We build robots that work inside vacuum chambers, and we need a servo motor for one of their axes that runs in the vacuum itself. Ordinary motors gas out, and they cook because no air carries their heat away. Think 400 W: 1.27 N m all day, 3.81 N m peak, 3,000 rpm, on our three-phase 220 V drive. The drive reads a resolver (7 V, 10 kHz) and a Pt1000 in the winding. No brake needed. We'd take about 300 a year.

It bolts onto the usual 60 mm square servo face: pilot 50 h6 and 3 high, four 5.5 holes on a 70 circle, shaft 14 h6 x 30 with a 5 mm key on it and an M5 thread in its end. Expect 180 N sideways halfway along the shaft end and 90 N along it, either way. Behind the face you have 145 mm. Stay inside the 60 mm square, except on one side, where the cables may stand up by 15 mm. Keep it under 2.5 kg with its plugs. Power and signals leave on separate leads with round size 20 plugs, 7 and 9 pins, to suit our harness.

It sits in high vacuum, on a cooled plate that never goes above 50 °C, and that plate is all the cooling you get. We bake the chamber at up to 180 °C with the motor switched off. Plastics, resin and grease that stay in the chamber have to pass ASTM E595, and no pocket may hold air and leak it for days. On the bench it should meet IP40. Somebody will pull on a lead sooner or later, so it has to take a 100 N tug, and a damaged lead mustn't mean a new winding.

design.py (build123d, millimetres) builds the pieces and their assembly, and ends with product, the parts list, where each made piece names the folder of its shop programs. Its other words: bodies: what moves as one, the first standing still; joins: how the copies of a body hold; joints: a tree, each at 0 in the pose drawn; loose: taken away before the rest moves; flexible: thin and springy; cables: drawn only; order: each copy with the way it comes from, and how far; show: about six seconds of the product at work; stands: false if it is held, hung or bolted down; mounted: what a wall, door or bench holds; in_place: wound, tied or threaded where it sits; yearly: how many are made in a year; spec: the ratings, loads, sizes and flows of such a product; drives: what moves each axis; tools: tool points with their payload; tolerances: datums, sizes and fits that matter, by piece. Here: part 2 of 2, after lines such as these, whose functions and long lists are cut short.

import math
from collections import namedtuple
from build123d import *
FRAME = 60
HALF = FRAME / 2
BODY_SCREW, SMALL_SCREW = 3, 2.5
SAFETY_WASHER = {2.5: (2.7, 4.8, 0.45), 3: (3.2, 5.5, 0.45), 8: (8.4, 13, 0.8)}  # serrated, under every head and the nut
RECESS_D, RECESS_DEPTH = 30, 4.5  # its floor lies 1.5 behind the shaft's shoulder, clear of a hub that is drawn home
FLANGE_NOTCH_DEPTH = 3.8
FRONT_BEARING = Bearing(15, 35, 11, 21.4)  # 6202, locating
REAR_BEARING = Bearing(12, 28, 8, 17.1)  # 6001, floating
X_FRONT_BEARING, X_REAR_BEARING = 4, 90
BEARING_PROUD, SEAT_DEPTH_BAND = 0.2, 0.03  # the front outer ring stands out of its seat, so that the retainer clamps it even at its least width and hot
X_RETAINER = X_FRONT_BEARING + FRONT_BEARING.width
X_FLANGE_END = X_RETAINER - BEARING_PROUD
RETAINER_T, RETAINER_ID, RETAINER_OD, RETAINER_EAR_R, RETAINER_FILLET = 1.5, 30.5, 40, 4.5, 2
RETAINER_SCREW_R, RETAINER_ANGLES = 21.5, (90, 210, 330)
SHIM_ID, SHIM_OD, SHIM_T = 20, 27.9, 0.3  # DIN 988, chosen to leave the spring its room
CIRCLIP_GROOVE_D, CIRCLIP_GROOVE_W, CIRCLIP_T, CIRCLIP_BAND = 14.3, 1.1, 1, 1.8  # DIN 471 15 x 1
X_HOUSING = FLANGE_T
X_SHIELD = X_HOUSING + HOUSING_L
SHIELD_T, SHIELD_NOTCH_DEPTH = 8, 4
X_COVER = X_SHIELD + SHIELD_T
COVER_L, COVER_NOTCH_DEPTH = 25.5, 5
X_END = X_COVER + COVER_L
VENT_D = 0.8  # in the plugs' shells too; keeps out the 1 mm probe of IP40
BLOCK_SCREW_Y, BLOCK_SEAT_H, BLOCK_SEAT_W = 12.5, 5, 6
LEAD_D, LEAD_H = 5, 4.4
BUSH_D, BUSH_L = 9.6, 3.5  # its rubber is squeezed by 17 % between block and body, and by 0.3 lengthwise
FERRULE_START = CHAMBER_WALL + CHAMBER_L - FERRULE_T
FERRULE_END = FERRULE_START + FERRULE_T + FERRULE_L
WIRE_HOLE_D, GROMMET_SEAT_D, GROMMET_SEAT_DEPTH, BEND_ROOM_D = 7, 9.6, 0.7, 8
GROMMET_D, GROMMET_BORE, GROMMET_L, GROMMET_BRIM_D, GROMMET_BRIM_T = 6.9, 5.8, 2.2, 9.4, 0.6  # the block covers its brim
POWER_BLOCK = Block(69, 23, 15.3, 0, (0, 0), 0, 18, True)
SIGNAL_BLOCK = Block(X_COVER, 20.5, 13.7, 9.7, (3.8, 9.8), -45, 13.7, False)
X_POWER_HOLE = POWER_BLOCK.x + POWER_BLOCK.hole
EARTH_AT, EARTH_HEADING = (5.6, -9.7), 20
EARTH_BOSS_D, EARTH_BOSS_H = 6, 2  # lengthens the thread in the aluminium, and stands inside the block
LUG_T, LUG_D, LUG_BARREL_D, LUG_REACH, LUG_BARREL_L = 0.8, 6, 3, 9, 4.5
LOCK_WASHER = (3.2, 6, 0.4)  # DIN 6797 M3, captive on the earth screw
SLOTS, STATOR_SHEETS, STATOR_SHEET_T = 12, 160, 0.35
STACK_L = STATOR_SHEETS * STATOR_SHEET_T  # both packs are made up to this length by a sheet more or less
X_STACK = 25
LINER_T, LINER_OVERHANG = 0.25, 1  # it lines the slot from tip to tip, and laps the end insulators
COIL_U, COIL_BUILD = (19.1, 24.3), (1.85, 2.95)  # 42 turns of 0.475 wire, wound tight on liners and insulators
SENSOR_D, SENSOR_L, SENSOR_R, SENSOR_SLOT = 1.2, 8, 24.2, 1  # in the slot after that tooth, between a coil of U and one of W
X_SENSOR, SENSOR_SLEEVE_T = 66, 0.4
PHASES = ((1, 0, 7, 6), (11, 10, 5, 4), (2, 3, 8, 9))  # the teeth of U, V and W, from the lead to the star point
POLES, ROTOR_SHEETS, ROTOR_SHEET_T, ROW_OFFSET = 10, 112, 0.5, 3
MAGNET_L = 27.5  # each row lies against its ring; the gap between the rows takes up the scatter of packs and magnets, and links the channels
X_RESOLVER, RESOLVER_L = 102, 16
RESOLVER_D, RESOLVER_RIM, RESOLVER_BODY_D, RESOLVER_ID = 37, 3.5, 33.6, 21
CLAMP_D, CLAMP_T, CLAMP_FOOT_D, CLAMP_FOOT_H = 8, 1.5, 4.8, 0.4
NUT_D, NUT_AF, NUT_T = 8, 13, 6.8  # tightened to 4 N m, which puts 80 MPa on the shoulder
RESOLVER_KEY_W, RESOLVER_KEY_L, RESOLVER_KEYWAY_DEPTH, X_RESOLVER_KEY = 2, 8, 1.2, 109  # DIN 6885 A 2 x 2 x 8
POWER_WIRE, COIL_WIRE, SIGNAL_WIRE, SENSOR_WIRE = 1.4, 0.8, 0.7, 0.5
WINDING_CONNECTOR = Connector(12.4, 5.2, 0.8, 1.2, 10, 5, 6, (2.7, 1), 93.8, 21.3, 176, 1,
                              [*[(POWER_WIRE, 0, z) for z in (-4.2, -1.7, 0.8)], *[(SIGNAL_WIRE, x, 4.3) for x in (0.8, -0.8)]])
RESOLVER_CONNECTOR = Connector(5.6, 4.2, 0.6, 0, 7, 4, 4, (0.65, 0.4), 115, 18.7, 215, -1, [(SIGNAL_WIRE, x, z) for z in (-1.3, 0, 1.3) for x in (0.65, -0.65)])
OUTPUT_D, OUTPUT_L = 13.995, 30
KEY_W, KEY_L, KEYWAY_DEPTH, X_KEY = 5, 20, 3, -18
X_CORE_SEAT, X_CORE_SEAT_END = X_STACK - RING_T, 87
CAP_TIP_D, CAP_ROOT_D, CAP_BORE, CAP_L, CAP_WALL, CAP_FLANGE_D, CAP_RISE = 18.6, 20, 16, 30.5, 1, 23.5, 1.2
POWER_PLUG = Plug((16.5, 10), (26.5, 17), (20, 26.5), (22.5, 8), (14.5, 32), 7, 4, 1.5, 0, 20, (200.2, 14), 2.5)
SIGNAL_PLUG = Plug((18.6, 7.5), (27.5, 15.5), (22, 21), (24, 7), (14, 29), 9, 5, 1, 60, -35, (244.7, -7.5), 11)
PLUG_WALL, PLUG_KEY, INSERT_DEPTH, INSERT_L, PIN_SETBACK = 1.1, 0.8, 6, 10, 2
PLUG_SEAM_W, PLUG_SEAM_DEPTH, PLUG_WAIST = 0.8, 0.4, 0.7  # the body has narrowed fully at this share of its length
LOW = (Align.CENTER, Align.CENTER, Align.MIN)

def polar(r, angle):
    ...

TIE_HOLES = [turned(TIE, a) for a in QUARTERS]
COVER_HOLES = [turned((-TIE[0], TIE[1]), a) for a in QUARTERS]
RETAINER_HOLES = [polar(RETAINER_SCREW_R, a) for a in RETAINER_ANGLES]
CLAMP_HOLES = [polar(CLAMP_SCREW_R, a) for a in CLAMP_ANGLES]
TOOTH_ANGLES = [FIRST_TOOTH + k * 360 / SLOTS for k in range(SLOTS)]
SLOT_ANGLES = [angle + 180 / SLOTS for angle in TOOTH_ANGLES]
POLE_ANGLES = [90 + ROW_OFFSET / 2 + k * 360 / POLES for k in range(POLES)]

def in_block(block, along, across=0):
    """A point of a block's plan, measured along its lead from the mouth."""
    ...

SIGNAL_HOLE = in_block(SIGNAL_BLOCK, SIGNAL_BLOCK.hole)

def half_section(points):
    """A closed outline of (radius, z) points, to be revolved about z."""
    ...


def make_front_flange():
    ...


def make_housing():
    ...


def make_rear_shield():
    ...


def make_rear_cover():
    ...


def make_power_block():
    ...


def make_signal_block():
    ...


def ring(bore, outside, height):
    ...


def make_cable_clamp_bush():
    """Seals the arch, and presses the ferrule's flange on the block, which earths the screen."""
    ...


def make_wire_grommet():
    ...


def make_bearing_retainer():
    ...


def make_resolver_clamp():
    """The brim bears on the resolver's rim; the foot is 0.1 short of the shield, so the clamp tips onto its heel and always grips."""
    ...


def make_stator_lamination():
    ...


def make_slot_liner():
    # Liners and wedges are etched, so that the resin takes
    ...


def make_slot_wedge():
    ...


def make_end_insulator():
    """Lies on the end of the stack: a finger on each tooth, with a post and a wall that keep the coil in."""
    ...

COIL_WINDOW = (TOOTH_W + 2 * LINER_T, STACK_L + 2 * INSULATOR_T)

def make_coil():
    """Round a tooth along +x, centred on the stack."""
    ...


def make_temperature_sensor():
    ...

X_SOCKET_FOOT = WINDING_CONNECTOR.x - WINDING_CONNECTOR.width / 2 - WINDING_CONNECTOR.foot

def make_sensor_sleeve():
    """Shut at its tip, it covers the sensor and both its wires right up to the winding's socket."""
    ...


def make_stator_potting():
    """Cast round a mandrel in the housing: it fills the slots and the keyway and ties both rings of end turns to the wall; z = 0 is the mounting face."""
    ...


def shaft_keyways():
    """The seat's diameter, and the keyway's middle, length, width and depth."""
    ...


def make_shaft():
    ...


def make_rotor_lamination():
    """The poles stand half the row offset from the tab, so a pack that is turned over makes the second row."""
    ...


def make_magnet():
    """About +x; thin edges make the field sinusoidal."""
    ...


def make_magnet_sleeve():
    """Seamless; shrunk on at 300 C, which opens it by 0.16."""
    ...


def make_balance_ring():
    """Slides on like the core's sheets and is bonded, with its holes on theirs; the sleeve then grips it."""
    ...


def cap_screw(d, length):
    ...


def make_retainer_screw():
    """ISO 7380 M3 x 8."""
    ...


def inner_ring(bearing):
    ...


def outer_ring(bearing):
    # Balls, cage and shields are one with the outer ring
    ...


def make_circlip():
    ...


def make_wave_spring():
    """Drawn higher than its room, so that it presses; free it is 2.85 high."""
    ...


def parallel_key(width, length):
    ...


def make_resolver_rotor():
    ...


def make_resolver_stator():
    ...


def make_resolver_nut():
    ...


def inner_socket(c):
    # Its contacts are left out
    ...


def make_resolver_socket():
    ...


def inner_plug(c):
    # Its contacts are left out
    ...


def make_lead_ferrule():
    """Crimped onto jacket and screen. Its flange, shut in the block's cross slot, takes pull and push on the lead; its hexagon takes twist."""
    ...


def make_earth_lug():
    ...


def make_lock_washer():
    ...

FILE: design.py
def make_shaft_cap():
    tip, root, bore, brim = CAP_TIP_D / 2, CAP_ROOT_D / 2, CAP_BORE / 2, CAP_FLANGE_D / 2
    with BuildPart() as cap:
        revolve(half_section([(0, 0), (tip - 0.3, 0), (tip + 0.2, 0.5), (tip, 1.5), (root, CAP_L - CAP_WALL - 1), (root + 1, CAP_L - CAP_WALL), (brim, CAP_L - CAP_WALL), (brim, CAP_L),
                              (root - CAP_WALL, CAP_L), (bore, CAP_L / 3), (bore, CAP_WALL), (0, CAP_WALL)]), Axis.Z)
    return cap.part


def plug_stations(plug):
    """Where the nut, the body, the back nut and the boot begin, and where the boot ends."""
    lengths = [part[1] for part in (plug.barrel, plug.nut, plug.body, plug.back, plug.boot)]
    return [sum(lengths[:k + 1]) for k in range(len(lengths))]


def plug_shell(plug):
    # Its threads, its cable clamp and the cores that reach the pins are left out
    nut_z, body_z, back_z, boot_z, _ = plug_stations(plug)
    barrel, body, back, flare = plug.barrel[0] / 2, plug.body[0] / 2, plug.back[0] / 2, plug.nut[0] / 2 - PLUG_WALL
    waist = (body, body_z + PLUG_WAIST * plug.body[1])
    with BuildPart() as shell:
        with BuildSketch(Plane.XZ):
            with BuildLine():
                Polyline(waist, (body, back_z), (back - 0.8, back_z), (back, back_z + 0.8), (back, boot_z - 1), (back - 1, boot_z), (plug.boot[0] / 2, boot_z),
                         (plug.boot[0] / 2, back_z), (barrel - PLUG_WALL, body_z), (barrel - PLUG_WALL, 0), (barrel - 0.3, 0), (barrel, 0.3), (barrel, body_z), (flare, body_z))
                TangentArc(waist, (flare, body_z), tangent=(0, -1))
            make_face()
        revolve(axis=Axis.Z)
        with Locations(Rot(Z=plug.screw) * Pos(2 - back, 0, back_z + 3.5) * Rot(Y=-90)):  # domed head of the cable clamp's screw
            Sphere(3, arc_size1=0, align=LOW)
        with Locations(Rot(Z=plug.key) * Pos(barrel - PLUG_WALL, 0, PIN_SETBACK / 2)):  # polarising key
            Box(2 * PLUG_KEY, 2 * PLUG_KEY, INSERT_DEPTH - PIN_SETBACK / 2, align=LOW)
        with Locations(Rot(Z=plug.key) * Pos(barrel, 0)):  # the groove outside, where the key is pressed in
            Box(2 * PLUG_SEAM_DEPTH, PLUG_SEAM_W, body_z - 2, align=LOW, mode=Mode.SUBTRACT)
        with Locations(Pos(0, 0, (waist[1] + back_z) / 2) * Rot(X=-90)):  # vents the room behind the insert
            Cylinder(VENT_D / 2, body + 1, align=LOW, mode=Mode.SUBTRACT)
    return shell.part


def plug_nut(plug):
    nut_z, body_z, *_ = plug_stations(plug)
    outside, bore = plug.nut[0] / 2, plug.nut[0] / 2 - 2
    with BuildPart() as nut:
        revolve(half_section([(bore, nut_z), (outside, nut_z), (outside, body_z), (plug.barrel[0] / 2, body_z), (plug.barrel[0] / 2, body_z - 2), (bore, body_z - 2)]), Axis.Z)
        fillet(nut.edges().filter_by(GeomType.CIRCLE).group_by(SortBy.RADIUS)[-1], 1.2)
    return nut.part


def plug_pin_places(plug):
    return [(0, 0), *[polar(plug.pin_r, 20 + k * 360 / (plug.pins - 1)) for k in range(plug.pins - 1)]]


def plug_insert(plug):
    bore = plug.barrel[0] / 2 - PLUG_WALL
    with BuildPart() as insert:
        revolve(half_section([(0, INSERT_DEPTH), (bore - 0.4, INSERT_DEPTH), (bore - 0.4, 0.3), (bore, 0.3), (bore, INSERT_DEPTH + INSERT_L), (0, INSERT_DEPTH + INSERT_L)]), Axis.Z)
        with Locations(*plug_pin_places(plug)):
            Hole(plug.pin_d / 2)
        with Locations(Rot(Z=plug.key) * Pos(bore, 0, PIN_SETBACK / 2)):
            Box(2 * PLUG_KEY, 2 * PLUG_KEY, INSERT_DEPTH - PIN_SETBACK / 2, align=LOW, mode=Mode.SUBTRACT)
    return insert.part


def plug_pin(plug):
    with BuildPart() as pin:
        Cylinder(plug.pin_d / 2, INSERT_DEPTH + INSERT_L, align=LOW)
        fillet(pin.edges().group_by(Axis.Z)[0], 0.4 * plug.pin_d)
    return pin.part


def plug_boot(plug):
    *_, back_z, boot_z, end_z = plug_stations(plug)
    root = plug.boot[0] / 2
    with BuildPart() as boot:
        revolve(half_section([(LEAD_D / 2, back_z), (root, back_z), (root, boot_z), (root - 0.6, end_z - 1), (root - 1.6, end_z), (LEAD_D / 2, end_z)]), Axis.Z)
    return boot.part


# ---------------------------------------------------------------- places

def on_axis(x, at=(0, 0), turn=0, forward=False):
    """A piece built about z, set at x along the shaft; forward turns it to face the output end."""
    return Pos(x, 0, HALF) * Plane.YZ.location * Pos(*at) * Rot(Z=turn) * Rot(Y=180 * forward)


def on_top(x, y=0, z=0):
    return Pos(x, y, FRAME + z)


def on_lead(block, along):
    """A piece built about z, set on the lead inside its block, with its x upright."""
    return on_top(block.x) * Plane((*in_block(block, along), LEAD_H), x_dir=(0, 0, 1), z_dir=(*polar(1, block.heading), 0)).location


def connector_place(c):
    return on_axis(c.x, polar(c.r, c.angle), c.angle) * Rot(X=180 * (c.sense < 0))


def plug_place(plug):
    sideways, back = polar(1, plug.heading)[::-1]
    return Plane((*plug.at, plug.nut[0] / 2), x_dir=(-back, sideways, 0), z_dir=(sideways, back, 0)).location


def coil_end(u):
    """x of the rear end turns at that radius."""
    build = COIL_BUILD[0] + (COIL_BUILD[1] - COIL_BUILD[0]) * (u - COIL_U[0]) / (COIL_U[1] - COIL_U[0])
    return X_STACK + (STACK_L + COIL_WINDOW[1]) / 2 + build


SENSOR_PLACE = on_axis(X_SENSOR, polar(SENSOR_R, SLOT_ANGLES[SENSOR_SLOT]))
LUG_PLACE = on_top(POWER_BLOCK.x, z=EARTH_BOSS_H) * Pos(*EARTH_AT) * Rot(Z=EARTH_HEADING)
X_SHIM = X_REAR_BEARING + REAR_BEARING.width
X_CLAMP = X_RESOLVER + RESOLVER_RIM
X_WASHER = X_RESOLVER + RESOLVER_L
SHEETS_A_ROW = ROTOR_SHEETS // 2
FLANGE_SEATS = [on_axis(FLANGE_NOTCH_DEPTH, at, forward=True) for at in TIE_HOLES]
SHIELD_SEATS = [on_axis(X_COVER - SHIELD_NOTCH_DEPTH, at) for at in TIE_HOLES]
COVER_SEATS = [on_axis(X_END - COVER_NOTCH_DEPTH, at) for at in COVER_HOLES]
RETAINER_SEATS = [on_axis(X_RETAINER + RETAINER_T, at) for at in RETAINER_HOLES]
BLOCK_SEATS = [on_top(b.x + b.screw, side * BLOCK_SCREW_Y, BLOCK_SEAT_H) for b in (POWER_BLOCK, SIGNAL_BLOCK) for side in (1, -1)]
CLAMP_SEATS = [on_axis(X_CLAMP + CLAMP_T, at) for at in CLAMP_HOLES]
KEY_SEATS = [Pos(middle, 0, HALF + seat / 2 - depth) for seat, middle, _, _, depth in shaft_keyways()]
ON_BODY_WASHER, ON_SMALL_WASHER, ON_NUT_WASHER = [Pos(Z=SAFETY_WASHER[d][2]) for d in (BODY_SCREW, SMALL_SCREW, NUT_D)]

if __name__ == "__main__":
    stator_sheet, rotor_sheet, liner, coil, magnet = make_stator_lamination(), make_rotor_lamination(), make_slot_liner(), make_coil(), make_magnet()
    insulator, balance_ring, clamp, bush = make_end_insulator(), make_balance_ring(), make_resolver_clamp(), make_cable_clamp_bush()
    flange_screw, shield_screw, cover_screw = cap_screw(BODY_SCREW, 16), cap_screw(BODY_SCREW, 10), cap_screw(BODY_SCREW, 25)
    block_screw, clamp_screw, retainer_screw = cap_screw(SMALL_SCREW, 10), cap_screw(SMALL_SCREW, 6), make_retainer_screw()
    wedge, ferrule = make_slot_wedge(), make_lead_ferrule()
    grommet, power_pin, signal_pin = make_wire_grommet(), plug_pin(POWER_PLUG), plug_pin(SIGNAL_PLUG)
    body_washer, small_washer = ring(*SAFETY_WASHER[BODY_SCREW]), ring(*SAFETY_WASHER[SMALL_SCREW])
    power_plug, signal_plug = plug_place(POWER_PLUG), plug_place(SIGNAL_PLUG)
    assembly = Compound(children=[
        on_axis(X_HOUSING) * make_housing(),  # Housing-1
        on_axis(0) * make_front_flange(),  # Front flange-1
        on_axis(X_SHIELD) * make_rear_shield(),  # Rear shield-1
        on_axis(X_COVER) * make_rear_cover(),  # Rear cover-1
        *[seat * ON_BODY_WASHER * flange_screw for seat in FLANGE_SEATS],  # Flange screw
        *[seat * ON_BODY_WASHER * shield_screw for seat in SHIELD_SEATS],  # Shield screw
        *[seat * ON_BODY_WASHER * cover_screw for seat in COVER_SEATS],  # Cover screw
        *[seat * body_washer for seat in FLANGE_SEATS + SHIELD_SEATS + COVER_SEATS + RETAINER_SEATS],  # Body safety washer
        *[seat * small_washer for seat in BLOCK_SEATS + CLAMP_SEATS],  # Small safety washer
        on_top(POWER_BLOCK.x) * make_power_block(),  # Power block-1
        on_top(SIGNAL_BLOCK.x) * make_signal_block(),  # Signal block-1
        *[on_lead(block, FERRULE_START - BUSH_L) * bush for block in (POWER_BLOCK, SIGNAL_BLOCK)],  # Cable clamp bush
        *[on_lead(block, FERRULE_START) * ferrule for block in (POWER_BLOCK, SIGNAL_BLOCK)],  # Lead ferrule
        on_top(X_POWER_HOLE, 0, -GROMMET_SEAT_DEPTH) * grommet,  # Wire grommet-1
        on_top(SIGNAL_BLOCK.x + SIGNAL_HOLE[0], SIGNAL_HOLE[1], -GROMMET_SEAT_DEPTH) * grommet,  # Wire grommet-2
        *[seat * ON_SMALL_WASHER * block_screw for seat in BLOCK_SEATS],  # Block screw
        *[on_axis(X_STACK + k * STATOR_SHEET_T) * stator_sheet for k in range(STATOR_SHEETS)],  # Stator lamination
        *[on_axis(X_STACK - LINER_OVERHANG, turn=angle) * liner for angle in SLOT_ANGLES],  # Slot liner
        *[on_axis(X_STACK - LINER_OVERHANG, turn=angle) * wedge for angle in SLOT_ANGLES],  # Slot wedge
        on_axis(X_STACK, forward=True) * insulator,  # End insulator-1
        on_axis(X_STACK + STACK_L) * insulator,  # End insulator-2
        *[on_axis(X_STACK + STACK_L / 2, turn=angle) * coil for angle in TOOTH_ANGLES],  # Stator coil
        SENSOR_PLACE * make_temperature_sensor(),  # Temperature sensor-1
        SENSOR_PLACE * make_sensor_sleeve(),  # Sensor sleeve-1
        on_axis(0) * make_stator_potting(),  # Stator potting-1
        connector_place(WINDING_CONNECTOR) * inner_socket(WINDING_CONNECTOR),  # Winding socket-1
        connector_place(WINDING_CONNECTOR) * inner_plug(WINDING_CONNECTOR),  # Winding plug-1
        on_axis(0) * make_shaft(),  # Shaft-1
        *[on_axis(X_STACK + (k + (k >= SHEETS_A_ROW)) * ROTOR_SHEET_T, forward=k >= SHEETS_A_ROW) * rotor_sheet for k in range(ROTOR_SHEETS)],  # Rotor lamination
        *[on_axis(X_STACK + row * (STACK_L - MAGNET_L), turn=angle - row * ROW_OFFSET) * magnet for row in (0, 1) for angle in POLE_ANGLES],  # Rotor magnet
        on_axis(X_CORE_SEAT) * balance_ring,  # Balance ring-1
        on_axis(X_STACK + STACK_L, turn=-ROW_OFFSET) * balance_ring,  # Balance ring-2
        on_axis(X_CORE_SEAT) * make_magnet_sleeve(),  # Magnet sleeve-1
        on_axis(X_FRONT_BEARING) * inner_ring(FRONT_BEARING),  # Front bearing inner ring-1
        on_axis(X_FRONT_BEARING) * outer_ring(FRONT_BEARING),  # Front bearing outer ring-1
        on_axis(X_FRONT_BEARING - CIRCLIP_T) * make_circlip(),  # Circlip-1
        on_axis(X_RETAINER) * make_bearing_retainer(),  # Bearing retainer-1
        *[seat * ON_BODY_WASHER * retainer_screw for seat in RETAINER_SEATS],  # Retainer screw
        on_axis(X_REAR_BEARING) * inner_ring(REAR_BEARING),  # Rear bearing inner ring-1
        on_axis(X_REAR_BEARING) * outer_ring(REAR_BEARING),  # Rear bearing outer ring-1
        on_axis(X_SHIM) * ring(SHIM_ID, SHIM_OD, SHIM_T),  # Shim-1
        on_axis(X_SHIM + SHIM_T) * make_wave_spring(),  # Wave spring-1
        LUG_PLACE * make_earth_lug(),  # Earth lug-1
        LUG_PLACE * Pos(Z=LUG_T) * make_lock_washer(),  # Earth lock washer-1
        LUG_PLACE * Pos(Z=LUG_T + LOCK_WASHER[2]) * cap_screw(BODY_SCREW, 6),  # Earth screw-1
        on_axis(X_RESOLVER) * make_resolver_stator(),  # Resolver stator-1
        connector_place(RESOLVER_CONNECTOR) * make_resolver_socket(),  # Resolver socket-1
        connector_place(RESOLVER_CONNECTOR) * inner_plug(RESOLVER_CONNECTOR),  # Resolver plug-1
        on_axis(X_RESOLVER) * make_resolver_rotor(),  # Resolver rotor-1
        on_axis(X_WASHER) * ring(*SAFETY_WASHER[NUT_D]),  # Resolver washer-1
        on_axis(X_WASHER) * ON_NUT_WASHER * make_resolver_nut(),  # Resolver nut-1
        *[on_axis(X_CLAMP, at) * clamp for at in CLAMP_HOLES],  # Resolver clamp
        *[seat * ON_SMALL_WASHER * clamp_screw for seat in CLAMP_SEATS],  # Clamp screw
        KEY_SEATS[0] * parallel_key(KEY_W, KEY_L),  # Key-1
        KEY_SEATS[1] * parallel_key(RESOLVER_KEY_W, RESOLVER_KEY_L),  # Resolver key-1
        on_axis(-OUTPUT_L - CAP_WALL, (0, CAP_RISE)) * make_shaft_cap(),  # Shaft cap-1
        power_plug * plug_shell(POWER_PLUG),  # Power plug shell-1
        power_plug * plug_nut(POWER_PLUG),  # Power plug nut-1
        power_plug * plug_insert(POWER_PLUG),  # Power plug insert-1
        power_plug * plug_boot(POWER_PLUG),  # Power plug boot-1
        *[power_plug * Pos(*at, PIN_SETBACK) * power_pin for at in plug_pin_places(POWER_PLUG)],  # Power plug pin
        signal_plug * plug_shell(SIGNAL_PLUG),  # Signal plug shell-1
        signal_plug * plug_nut(SIGNAL_PLUG),  # Signal plug nut-1
        signal_plug * plug_insert(SIGNAL_PLUG),  # Signal plug insert-1
        signal_plug * plug_boot(SIGNAL_PLUG),  # Signal plug boot-1
        *[signal_plug * Pos(*at, PIN_SETBACK) * signal_pin for at in plug_pin_places(SIGNAL_PLUG)],  # Signal plug pin
    ])


# ---------------------------------------------------------------- cables

def cable(d, finish, stations):
    """A run on the frame; each station is a point and the way it runs there."""
    return {"d": d, "finish": finish, "through": [["frame", [round(v, 2) for v in p], [round(v, 3) for v in Vector(w).normalized()]] for p, w in stations]}


def smooth(points, first, last):
    """Stations through the points, leaving along first and arriving along last."""
    points = [Vector(p) for p in points]
    return list(zip(points, [first, *[(b - a).normalized() + (c - b).normalized() for a, b, c in zip(points, points[1:], points[2:])], last]))


def lead(block, plug, lying):
    """From the ferrule in its block, over the floor, into the plug."""
    out, place = (*polar(-1, block.heading), 0), plug_place(plug)
    start = [(on_top(block.x, z=LEAD_H) * Pos(*in_block(block, along))).position for along in (FERRULE_END, -1)]
    end = [(place * Pos(Z=z)).position for z in (plug_stations(plug)[-1] + 2, PIN_SETBACK + INSERT_DEPTH + INSERT_L)]
    return cable(LEAD_D, "#ecece8 plastic", smooth([*start, *lying, *end], out, end[1] - end[0]))


POWER_LEAD = [(54, 3.5, 64.3), (41, 15, 63.3), (31, 32, 60), (23, 75, 50), (23, 129, 38), (29, 188, 26), (41, 241, 16), (54, 262, 12), (72, 265, 10),
              (91, 250, 8.5), (117, 225, 8), (157, 200, 6), (192, 166, 7), (202, 137, 11)]
SIGNAL_LEAD = [(95.5, 33, 61.5), (84, 69, 53), (72, 108, 43), (62, 155, 31), (60, 196, 20), (66, 226, 12), (81, 242, 5.5), (103, 243, 2.5), (126, 237, 2.5),
               (151, 229, 2.5), (203, 209, 2.5), (236, 196, 2.5), (261, 181, 3), (275, 154, 6), (274, 124, 10)]
LANES = (19.8, 21.2, 22.6)  # radii on which U, V and W are led round the end turns
STAR_LANE, TERMINAL, LIFT = 23.8, 2.5, 0.5  # a coil's two ends lie so many degrees either side of its tooth
TAIL_ANGLE = 193  # where the winding's socket has its tails
LOOP_R, LOOP_ANGLES, LOOP_DRIFT = 22.8, (76, 40, 0, -40, -80), 2  # slack for plugging in with the cover held off, and for turning the resolver
COLOURS = ("red plastic", "yellow plastic", "blue plastic")


def round_axis(x, r, angle):
    y, z = polar(r, angle)
    return x, y, HALF + z


def around(angle, sense, rise=0):
    return rise, *polar(sense, angle + 90)


def link(start, end, r, finish, x_start):
    """A sleeved wire that lies on the rear end turns, from one angle to another."""
    sense, steps, x = math.copysign(1, end - start), math.ceil(abs(end - start) / 25), coil_end(r)
    between = [round_axis(x + LIFT, r, start + (end - start) * k / steps) for k in range(1, steps)]
    return cable(COIL_WIRE, finish, smooth([round_axis(x_start, r, start), *between, round_axis(x + LIFT / 2, r, end)], around(start, sense), around(end, sense)))


def jumper(a, b, r, finish):
    """From the coil on tooth a to that on tooth b, the short way round."""
    turn = ((b - a + SLOTS // 2) % SLOTS - SLOTS // 2) * 360 / SLOTS
    inset = math.copysign(TERMINAL, turn)
    return link(TOOTH_ANGLES[a] + inset, TOOTH_ANGLES[a] + turn - inset, r, finish, coil_end(r) + LIFT / 2)


def phase_tail(tooth, r, finish):
    """From the socket's foot to the first coil of a phase."""
    turn = (TOOTH_ANGLES[tooth] - TAIL_ANGLE + 180) % 360 - 180
    return link(TAIL_ANGLE, TAIL_ANGLE + turn - math.copysign(TERMINAL, turn), r, finish, X_SOCKET_FOOT - COIL_WIRE / 2)


def sensor_wire(side):
    return cable(SENSOR_WIRE, "white plastic", [((SENSOR_PLACE * Pos(side * SENSOR_D / 4, 0, z)).position, FROM_REAR) for z in (SENSOR_L, X_SOCKET_FOOT - X_SENSOR)])


def through_block(block, bend, shift, layer, across):
    """Through bush and ferrule, and in a quarter circle down the grommet. shift moves the bundle in the hole; layer and across place a wire in it."""
    place = on_top(block.x, z=LEAD_H) * Pos(*block.mouth) * Rot(Z=block.heading)
    arc = [(block.hole + shift - bend + polar(bend + layer, a)[0], polar(bend + layer, a)[1] - bend, a - 90) for a in (90, 45, 0)]
    spots = [(FERRULE_START - BUSH_L, layer, 0), *arc, (arc[-1][0], -LEAD_H - GROMMET_L, -90)]
    return [((place * Pos(along, across, z)).position, (*polar(polar(1, pitch)[0], block.heading), polar(1, pitch)[1])) for along, z, pitch in spots]


def passing(x, r, angle, sense, rise=0):
    return round_axis(x, r, angle), around(angle, sense, rise)


def into_plug(c, k):
    _, x, z = c.cores[k]
    return [((connector_place(c) * Pos(x, -y, z)).position, around(c.angle, c.sense)) for y in (c.grip_l + 0.5, c.grip_l / 2)]


def power_core(k, finish, layer, across):
    """A core of the power lead, unbroken up to the winding's plug; the cores fan out behind the resin."""
    d, out, z = WINDING_CONNECTOR.cores[k]
    stations = through_block(POWER_BLOCK, 5.8, 1.1, layer, across)
    x, fan, r = stations[-1][0].X, WINDING_CONNECTOR.x + z - stations[-1][0].X, WINDING_CONNECTOR.r + out
    nested = passing(x + 0.75 * fan, r - 1 - 0.7 * across, 107, 1, fan / 20)
    return cable(d, finish, [*stations, nested, passing(x + fan, r + 0.6, 135, 1), *into_plug(WINDING_CONNECTOR, k)])


def earth_core():
    """Over the other cores, and back in a loop to its lug."""
    loop = [*[((x, -0.7, 5.65), (1, 0, 0)) for x in (FERRULE_START - BUSH_L, FERRULE_END - 1)], ((16.5, 1, 8), (1, 0, 0)), ((20, -2, 6), (0, -1, -0.7))]
    mouth = [(LUG_PLACE * Pos(x, 0, LUG_BARREL_D / 2 + 0.1)).position for x in (LUG_REACH + 0.5, LUG_REACH - LUG_BARREL_L / 2)]
    return cable(POWER_WIRE, "green plastic", [*[((on_top(POWER_BLOCK.x) * Pos(at)).position, way) for at, way in loop], *[(at, mouth[1] - mouth[0]) for at in mouth]])

def resolver_wire(k):
    """Three pairs, excitation, sine and cosine, which run unbroken in a loose loop round the resolver to its plug."""
    stations = through_block(SIGNAL_BLOCK, 3.2, 0, (k % 2 - 0.5) * 0.9, (1 - k // 2) * 1.3)
    x, out, _ = stations[-1][0]
    loop = [passing(x - LOOP_DRIFT * n / (len(LOOP_ANGLES) - 1), LOOP_R + out, angle, -1) for n, angle in enumerate(LOOP_ANGLES)]
    return cable(SIGNAL_WIRE, COLOURS[k // 2], [*stations, *loop, *into_plug(RESOLVER_CONNECTOR, k)])


FROM_FRONT, FROM_REAR, FROM_TOP = (-1, 0, 0), (1, 0, 0), (0, 0, 1)

# Supply: an outside drive gives three phases of up to 220 V, 3 A rated and 9.3 A peak. It holds the fuses, the overcurrent and
#   temperature trips and the stop circuit (safe torque off), and is kept off while the chamber is pumped down or vented.
# Power plug, 7 pins, and power lead: U, V, W (0.6 mm2) through the winding's plug to the coils in star; earth (0.6 mm2) to its lug on the housing;
#   two cores (1 mA from the drive) through that plug's own chamber to the Pt1000; the screen. Earth and screen are also bonded to the plug's shell.
# Signal plug, 9 pins, and signal lead: 7 V, 10 kHz, 50 mA excitation from the drive through the resolver's plug; sine and cosine back; three screens.
# No core is spliced. The screens end in the ferrules. The links between the coils are welded and sleeved, and lie in the resin.
# Jackets, insulation and sleeves are ordered to ASTM E595.
# Each lead is drawn as one jacket, and its cores from the bush on
# The motor has no brake, fan or board, and no cable crosses the joint.
CABLES = [
    lead(POWER_BLOCK, POWER_PLUG, POWER_LEAD),
    lead(SIGNAL_BLOCK, SIGNAL_PLUG, SIGNAL_LEAD),
    *[power_core(k, finish, 0, (k - 1) * 1.45) for k, finish in enumerate(COLOURS)],
    *[power_core(k, "white plastic", 1.15, across) for k, across in ((3, 0.35), (4, 1.05))],
    earth_core(),
    *[phase_tail(teeth[0], r, finish) for teeth, r, finish in zip(PHASES, LANES, COLOURS)],
    *[jumper(a, b, r, finish) for teeth, r, finish in zip(PHASES, LANES, COLOURS) for a, b in zip(teeth, teeth[1:])],
    *[jumper(teeth[-1], PHASES[0][-1], STAR_LANE, "black plastic") for teeth in PHASES[1:]],
    *[sensor_wire(side) for side in (1, -1)],
    *[resolver_wire(k) for k in range(6)],
]


# ---------------------------------------------------------------- product

def copies(name, count, first=1):
    return [f"{name}-{k}" for k in range(first, first + count)]


def made(name, material, finish):
    return {name: {"folder": name.lower().replace(" ", "_"), "material": material, "finish": finish}}


def plug_pieces(name, unit):
    parts = {"shell": ("aluminium 6061-T6", "chrome"), "nut": ("aluminium 6061-T6", "chrome"), "insert": ("PPS-GF40", "black plastic"),
             "boot": ("rubber FKM", "black rubber"), "pin": ("brass C360", "gold")}
    return {f"{name} {part}": {"bought": unit, "material": material, "finish": finish} for part, (material, finish) in parts.items()}


def plug_copies(name, plug):
    return [f"{name} {part}-1" for part in ("shell", "nut", "insert", "boot")] + copies(f"{name} pin", plug.pins)


def put(what, way, travel):
    return {"put": [what] if isinstance(what, str) else what, "from": list(way), "travel": travel}


def plugged(name, c):
    """In from the rear, and then sideways into its socket."""
    return {"put": [name], "path": [[round(-(c.nose_l + 0.3) * v, 2) for v in around(c.angle, c.sense)], [20, 0, 0]]}


def screwed(name, washers, way, travel):
    return put(washers, way, travel), put(copies(name, len(washers)), way, travel)


STATOR, CORE = copies("Stator lamination", STATOR_SHEETS), copies("Rotor lamination", ROTOR_SHEETS)
MAGNETS, COILS, LINERS = copies("Rotor magnet", 2 * POLES), copies("Stator coil", SLOTS), copies("Slot liner", SLOTS)
WEDGES = copies("Slot wedge", SLOTS)
FRONT_RINGS, REAR_RINGS = [[f"{end} bearing {part} ring-1" for part in ("inner", "outer")] for end in ("Front", "Rear")]
STEEL, SPRING_STEEL, POLISHED = "stainless steel 304", "stainless spring steel 301", "#e6e8ea polished stainless steel"
ALUMINIUM, POLISHED_ALUMINIUM = "aluminium 6061-T6", "#e6e8ea polished aluminium"  # the heat's way out; left bare, since anodising holds water and insulates
RESOLVER = "frameless resolver size 15, single speed, 7 V 10 kHz, ratio 0.5, 200 C, with keyway and 6-way socket, ASTM E595"
SENSOR = "Pt1000 winding sensor, 250 C, in a double polyimide sleeve, reinforced insulation tested at 4 kV, ASTM E595"
FRONT_BALLS, REAR_BALLS = [f"ball bearing {size} ZZ C3, 440C stainless, heat-stabilised, PFPE vacuum grease to ASTM E595, 250 C" for size in (6202, 6001)]
WINDING_PLUG = "keyed latching connector, PPS, 3 ways 600 V 10 A and 2 signal ways, 260 C, ASTM E595"

product = {
    "name": "Vacuum servo motor, 60 mm frame, 400 W",
    "yearly": 300,
    "pieces": {
        **made("Housing", ALUMINIUM, POLISHED_ALUMINIUM),
        **made("Front flange", ALUMINIUM, POLISHED_ALUMINIUM),
        **made("Rear shield", STEEL, POLISHED),
        **made("Rear cover", STEEL, POLISHED),
        **made("Power block", STEEL, POLISHED),
        **made("Signal block", STEEL, POLISHED),
        **made("Cable clamp bush", "rubber FKM ASTM E595", "black rubber"),
        **made("Wire grommet", "PTFE ASTM E595", "white plastic"),
        **made("Stator lamination", "electrical steel M270-35A", "steel"),
        **made("Slot liner", "PTFE ASTM E595", "white plastic"),
        **made("Slot wedge", "PTFE ASTM E595", "white plastic"),
        **made("End insulator", "PPS-GF40 ASTM E595", "#b9a27c plastic"),
        **made("Shaft", "stainless steel 420", "stainless steel"),
        **made("Rotor lamination", "electrical steel M400-50A", "steel"),
        **made("Balance ring", STEEL, "stainless steel"),
        **made("Magnet sleeve", STEEL, "stainless steel"),
        **made("Bearing retainer", SPRING_STEEL, "stainless steel"),
        **made("Resolver clamp", STEEL, "stainless steel"),
        "Stator coil": {"bought": "magnet wire 0.475, polyimide enamel, class C, 42 turns, ASTM E595", "material": "copper", "finish": "copper", "grams": 9},
        "Stator potting": {"bought": "potting resin, alumina-filled epoxy, 1.3 W/mK, 230 C, low outgassing (ASTM E595)", "material": "epoxy resin",
                           "finish": "#3c3a38 plastic", "grams": 55},
        "Rotor magnet": {"bought": "Sm2Co17 arc magnet 27.5 x 8 x 3, 350 C, unmagnetised", "material": "samarium cobalt", "finish": "dark grey steel", "grams": 4.5},
        "Temperature sensor": {"bought": SENSOR, "material": "ceramic", "finish": "white plastic", "grams": 0.1},
        "Sensor sleeve": {"bought": SENSOR, "material": "polyimide", "finish": "#c98a2b plastic", "grams": 0.1},
        "Winding socket": {"bought": f"socket of a {WINDING_PLUG}", "material": "PPS-GF40", "finish": "#b9a27c plastic"},
        "Winding plug": {"bought": f"plug of a {WINDING_PLUG}", "material": "PPS-GF40", "finish": "black plastic"},
        "Resolver stator": {"bought": RESOLVER, "material": "steel", "finish": "steel", "grams": 45},
        "Resolver socket": {"bought": RESOLVER, "material": "PPS-GF40", "finish": "#b9a27c plastic"},
        "Resolver rotor": {"bought": RESOLVER, "material": "steel", "finish": "copper", "grams": 22},
        "Resolver plug": {"bought": "plug of a keyed latching micro connector, PPS, 6 ways 1 A, 260 C, ASTM E595", "material": "PPS-GF40", "finish": "black plastic"},
        **{name: {"bought": bearing, "material": "stainless steel 440C", "finish": "stainless steel", "grams": grams} for name, bearing, grams in (
            ("Front bearing inner ring", FRONT_BALLS, 13), ("Front bearing outer ring", FRONT_BALLS, 32),
            ("Rear bearing inner ring", REAR_BALLS, 6), ("Rear bearing outer ring", REAR_BALLS, 16))},
        "Circlip": {"bought": "circlip DIN 471 15 x 1, stainless", "material": SPRING_STEEL, "finish": "stainless steel", "flexible": True},
        "Shim": {"bought": "shim DIN 988 20 x 28 x 0.3, stainless", "material": STEEL, "finish": "stainless steel"},
        "Wave spring": {"bought": "wave spring for a 28 bore, 17-7 PH, 120 N at 2 mm, free 2.85 mm", "material": "stainless spring steel 17-7 PH",
                        "finish": "stainless steel", "flexible": True},
        "Key": {"bought": "parallel key DIN 6885 A 5 x 5 x 20, stainless", "material": "stainless steel 316", "finish": "stainless steel"},
        "Resolver key": {"bought": "parallel key DIN 6885 A 2 x 2 x 8, stainless", "material": "stainless steel 316", "finish": "stainless steel"},
        "Lead ferrule": {"bought": "flanged crimp ferrule for a 5 mm screened lead, nickel-plated, holds 150 N", "material": "copper", "finish": "nickel"},
        "Earth lug": {"bought": "ring terminal M3, 0.5 to 1 mm2, nickel-plated", "material": "copper", "finish": "nickel"},
        "Earth lock washer": {"bought": "toothed lock washer DIN 6797 A M3, stainless", "material": SPRING_STEEL, "finish": "stainless steel"},
        "Shaft cap": {"bought": "flanged protective cap 16 x 30, LDPE", "material": "LDPE", "finish": "#e4e6e6 plastic", "flexible": True},
        # Safety washers are drawn pressed flat and without their teeth
        **{name: {"bought": f"serrated safety washer S {d}, stainless", "material": SPRING_STEEL, "finish": "stainless steel"}
           for name, d in (("Body safety washer", BODY_SCREW), ("Small safety washer", SMALL_SCREW), ("Resolver washer", NUT_D))},
        **{name: {"bought": f"{size} A2 vented MoS2-coated", "material": STEEL, "finish": "stainless steel"} for name, size in {
            "Flange screw": "ISO4762 M3x16", "Shield screw": "ISO4762 M3x10", "Cover screw": "ISO4762 M3x25", "Block screw": "ISO4762 M2.5x10",
            "Clamp screw": "ISO4762 M2.5x6", "Retainer screw": "ISO7380 M3x8"}.items()},
        "Earth screw": {"bought": "ISO4762 M3x6 A2 vented silver-plated", "material": STEEL, "finish": "stainless steel"},
        "Resolver nut": {"bought": "ISO4032 M8x1 A2 MoS2-coated", "material": STEEL, "finish": "stainless steel"},
        **plug_pieces("Power plug", "round cable plug, shell 20, 7 pins, 500 V 10 A, shell vented 0.8 mm, ASTM E595"),
        **plug_pieces("Signal plug", "round cable plug, shell 20, 9 pins, 400 V 5 A, shell vented 0.8 mm, ASTM E595"),
    },
    "bodies": {
        "frame": ["Housing-1"],
        "rotor": ["Shaft-1", "Key-1", *CORE, *MAGNETS, *copies("Balance ring", 2), "Magnet sleeve-1", FRONT_RINGS[0], REAR_RINGS[0], "Circlip-1",
                  "Resolver key-1", "Resolver rotor-1", "Resolver washer-1", "Resolver nut-1"],
        "cap": ["Shaft cap-1"],
    },
    "joins": [
        *[[a, b, "glue"] for pack in (STATOR, CORE) for a, b in zip(pack, pack[1:])],  # bonding varnish to ASTM E595, which also shuts the gaps that would trap gas
        *[[sheet, "Housing-1", "press"] for sheet in STATOR[4:]],  # shrunk in at 160 C, and keyed; the first four lie in the undercut
        ["End insulator-1", STATOR[0], "glue"], ["End insulator-2", STATOR[-1], "glue"],
        *[[coil, "End insulator-2", "tie"] for coil in COILS],  # each is wound round its tooth and both insulators
        *[[liner, coil, "tie"] for liner, coil in zip(LINERS, COILS)],  # the coils on both sides are wound over it
        *[["Stator potting-1", other, "glue"] for other in (STATOR[0], STATOR[-1], *COILS, "Sensor sleeve-1", "Winding socket-1")],  # it shuts the wedges in
        ["Winding plug-1", "Winding socket-1", "snap"], ["Resolver plug-1", "Resolver socket-1", "snap"],
        *[[part, "Shaft-1", "glue"] for part in (*CORE, *copies("Balance ring", 2))],  # the rotor's glue is a low-outgassing epoxy (ASTM E595) for 250 C
        ["Balance ring-1", CORE[0], "glue"], ["Balance ring-2", CORE[-1], "glue"],
        *[[magnet, f"Balance ring-{k // POLES + 1}", "glue"] for k, magnet in enumerate(MAGNETS)],  # each is bonded to every sheet under it as well
        *[["Magnet sleeve-1", disc, "press"] for disc in copies("Balance ring", 2)],  # it is as tight on the magnets' crowns
        [FRONT_RINGS[0], "Shaft-1", "press"], [REAR_RINGS[0], "Shaft-1", "press"],
        ["Circlip-1", "Shaft-1", "snap"], ["Key-1", "Shaft-1", "press"], ["Resolver key-1", "Shaft-1", "press"],
    ],
    "joints": [
        {"name": "shaft", "type": "hinge", "on": "frame", "moves": "rotor", "at": [0, 0, HALF], "axis": [-1, 0, 0]},
        {"name": "cap", "type": "slide", "on": "rotor", "moves": "cap", "at": [-OUTPUT_L, 0, HALF], "axis": [-1, 0, 0], "range": [0, 45], "loose": True},
    ],
    # 29.5 V between lines at 1,000 rpm, 0.49 N m an ampere cold and 0.46 at 200 C.
    # In vacuum the heat leaves through housing and flange, so the rated torque lasts with the flange bolted flat to a cooled plate.
    "drives": [{"joint": "shaft", "by": [COILS[0], MAGNETS[0]], "rated": 1.27, "peak": 3.81, "speed": 18000, "brake": False}],
    "tools": [{"on": "Shaft-1", "at": [-OUTPUT_L / 2, 0, HALF], "payload_kg": 18}],
    "cables": CABLES,
    # The stator is potted under vacuum in its housing, with the socket held on the mandrel. The bonded rotor is ground between centres over rings
    # and magnets, sleeved, ground again, magnetised and balanced. Each lead comes with bush, ferrule and contacts on; its cores go through the
    # grommet and click into their plug. The cover is held 25 off while the resolver is plugged in, after that has been trimmed to electrical zero.
    "order": [
        {"group": "stator", "steps": [
            {"put": STATOR[:1]}, *[put(sheet, FROM_REAR, 10) for sheet in STATOR[1:]],
            put(LINERS, FROM_REAR, 62), put("End insulator-1", FROM_FRONT, 10), put("End insulator-2", FROM_REAR, 10),
            {"put": COILS, "in_place": "wound"}, put(WEDGES, FROM_REAR, 65), put(["Temperature sensor-1", "Sensor sleeve-1"], FROM_REAR, 25)]},
        {"group": "rotor", "steps": [
            {"put": ["Shaft-1"]}, put("Balance ring-1", FROM_REAR, 110),
            *[put(sheet, FROM_REAR, 105) for sheet in CORE[:SHEETS_A_ROW]], put(MAGNETS[:POLES], FROM_REAR, 105),
            *[put(sheet, FROM_REAR, 75) for sheet in CORE[SHEETS_A_ROW:]], put(MAGNETS[POLES:], FROM_REAR, 75),
            put("Balance ring-2", FROM_REAR, 50), put("Magnet sleeve-1", FROM_REAR, 110), put(REAR_RINGS, FROM_REAR, 40), put("Resolver key-1", FROM_TOP, 20)]},
        {"group": "drive end", "steps": [
            {"put": FRONT_RINGS}, put("Bearing retainer-1", FROM_REAR, 10), put("@rotor", FROM_REAR, 50), put("Circlip-1", FROM_FRONT, 40),
            put("Front flange-1", FROM_FRONT, 50), *screwed("Retainer screw", copies("Body safety washer", 3, 13), FROM_REAR, 120)]},
        {"group": "shield", "steps": [{"put": ["Rear shield-1"]}, put("Wave spring-1", FROM_FRONT, 15), put("Shim-1", FROM_FRONT, 15)]},
        {"put": ["Housing-1"]}, put("@stator", FROM_REAR, 80), put("Winding socket-1", FROM_REAR, 15), {"put": ["Stator potting-1"], "in_place": "poured"},
        put("Wire grommet-1", FROM_TOP, 10), put("Lead ferrule-1", FROM_TOP, 15), put("Cable clamp bush-1", FROM_TOP, 15), plugged("Winding plug-1", WINDING_CONNECTOR),
        put("Earth lug-1", FROM_TOP, 15), put("Earth lock washer-1", FROM_TOP, 15), put("Earth screw-1", FROM_TOP, 20), put("Power block-1", FROM_TOP, 20),
        put("@drive end", FROM_FRONT, 120), *screwed("Flange screw", copies("Body safety washer", 4), FROM_FRONT, 55),
        put("@shield", FROM_REAR, 40), *screwed("Shield screw", copies("Body safety washer", 4, 5), FROM_REAR, 40),
        put("Resolver rotor-1", FROM_REAR, 30), put("Resolver washer-1", FROM_REAR, 15), put("Resolver nut-1", FROM_REAR, 15),
        put(["Resolver stator-1", "Resolver socket-1"], FROM_REAR, 30), put(copies("Resolver clamp", 3), FROM_REAR, 25),
        *screwed("Clamp screw", copies("Small safety washer", 3, 5), FROM_REAR, 30), plugged("Resolver plug-1", RESOLVER_CONNECTOR),
        put("Rear cover-1", FROM_REAR, 30), *screwed("Cover screw", copies("Body safety washer", 4, 9), FROM_REAR, 35),
        put("Wire grommet-2", FROM_TOP, 10), put("Lead ferrule-2", FROM_TOP, 15), put("Cable clamp bush-2", FROM_TOP, 15), put("Signal block-1", FROM_TOP, 20),
        *screwed("Block screw", copies("Small safety washer", 4), FROM_TOP, 20),
        put(plug_copies("Power plug", POWER_PLUG), FROM_TOP, 30), put(plug_copies("Signal plug", SIGNAL_PLUG), FROM_TOP, 30),
        put("Key-1", FROM_TOP, 40), put("Shaft cap-1", FROM_FRONT, 35),
    ],
    "show": [
        {"move": {"cap": 45}, "seconds": 1},
        {"move": {"shaft": 90}, "seconds": 0.6}, {"move": {"shaft": -90}, "seconds": 0.8},
        {"move": {"shaft": 1080}, "seconds": 2.5, "steady": True}, {"move": {"cap": 0}, "seconds": 1},
    ],
    "spec": {
        "grams": 2100,
        "volts": 220, "watts": 400, "ip": 40,
        "mates": [["Front flange-1", "PCD 70"], ["Shaft-1", "M5"]],
        "loads": [{"on": "Shaft-1", "newtons": 180, "way": [0, 0, -1], "at": [-OUTPUT_L / 2, 0, HALF]},
                  {"on": "Shaft-1", "newtons": 90, "way": [1, 0, 0], "at": [-OUTPUT_L, 0, HALF]}, {"joint": "shaft", "newton_metres": 3.81}],
    },
    # The floor and the mouth of the front bearing's seat set the retainer's clamp, and are turned in one chucking.
    "tolerances": {"Front flange": {"general": "ISO 2768-mK", "features": [
        {"at": at, "place": SEAT_DEPTH_BAND / 2} for at in ([0, RECESS_D / 2 + 1, X_FRONT_BEARING], [0, RETAINER_SCREW_R + BODY_SCREW, X_FLANGE_END])]}},
    "stands": False, "mounted": ["Front flange-1"],
}
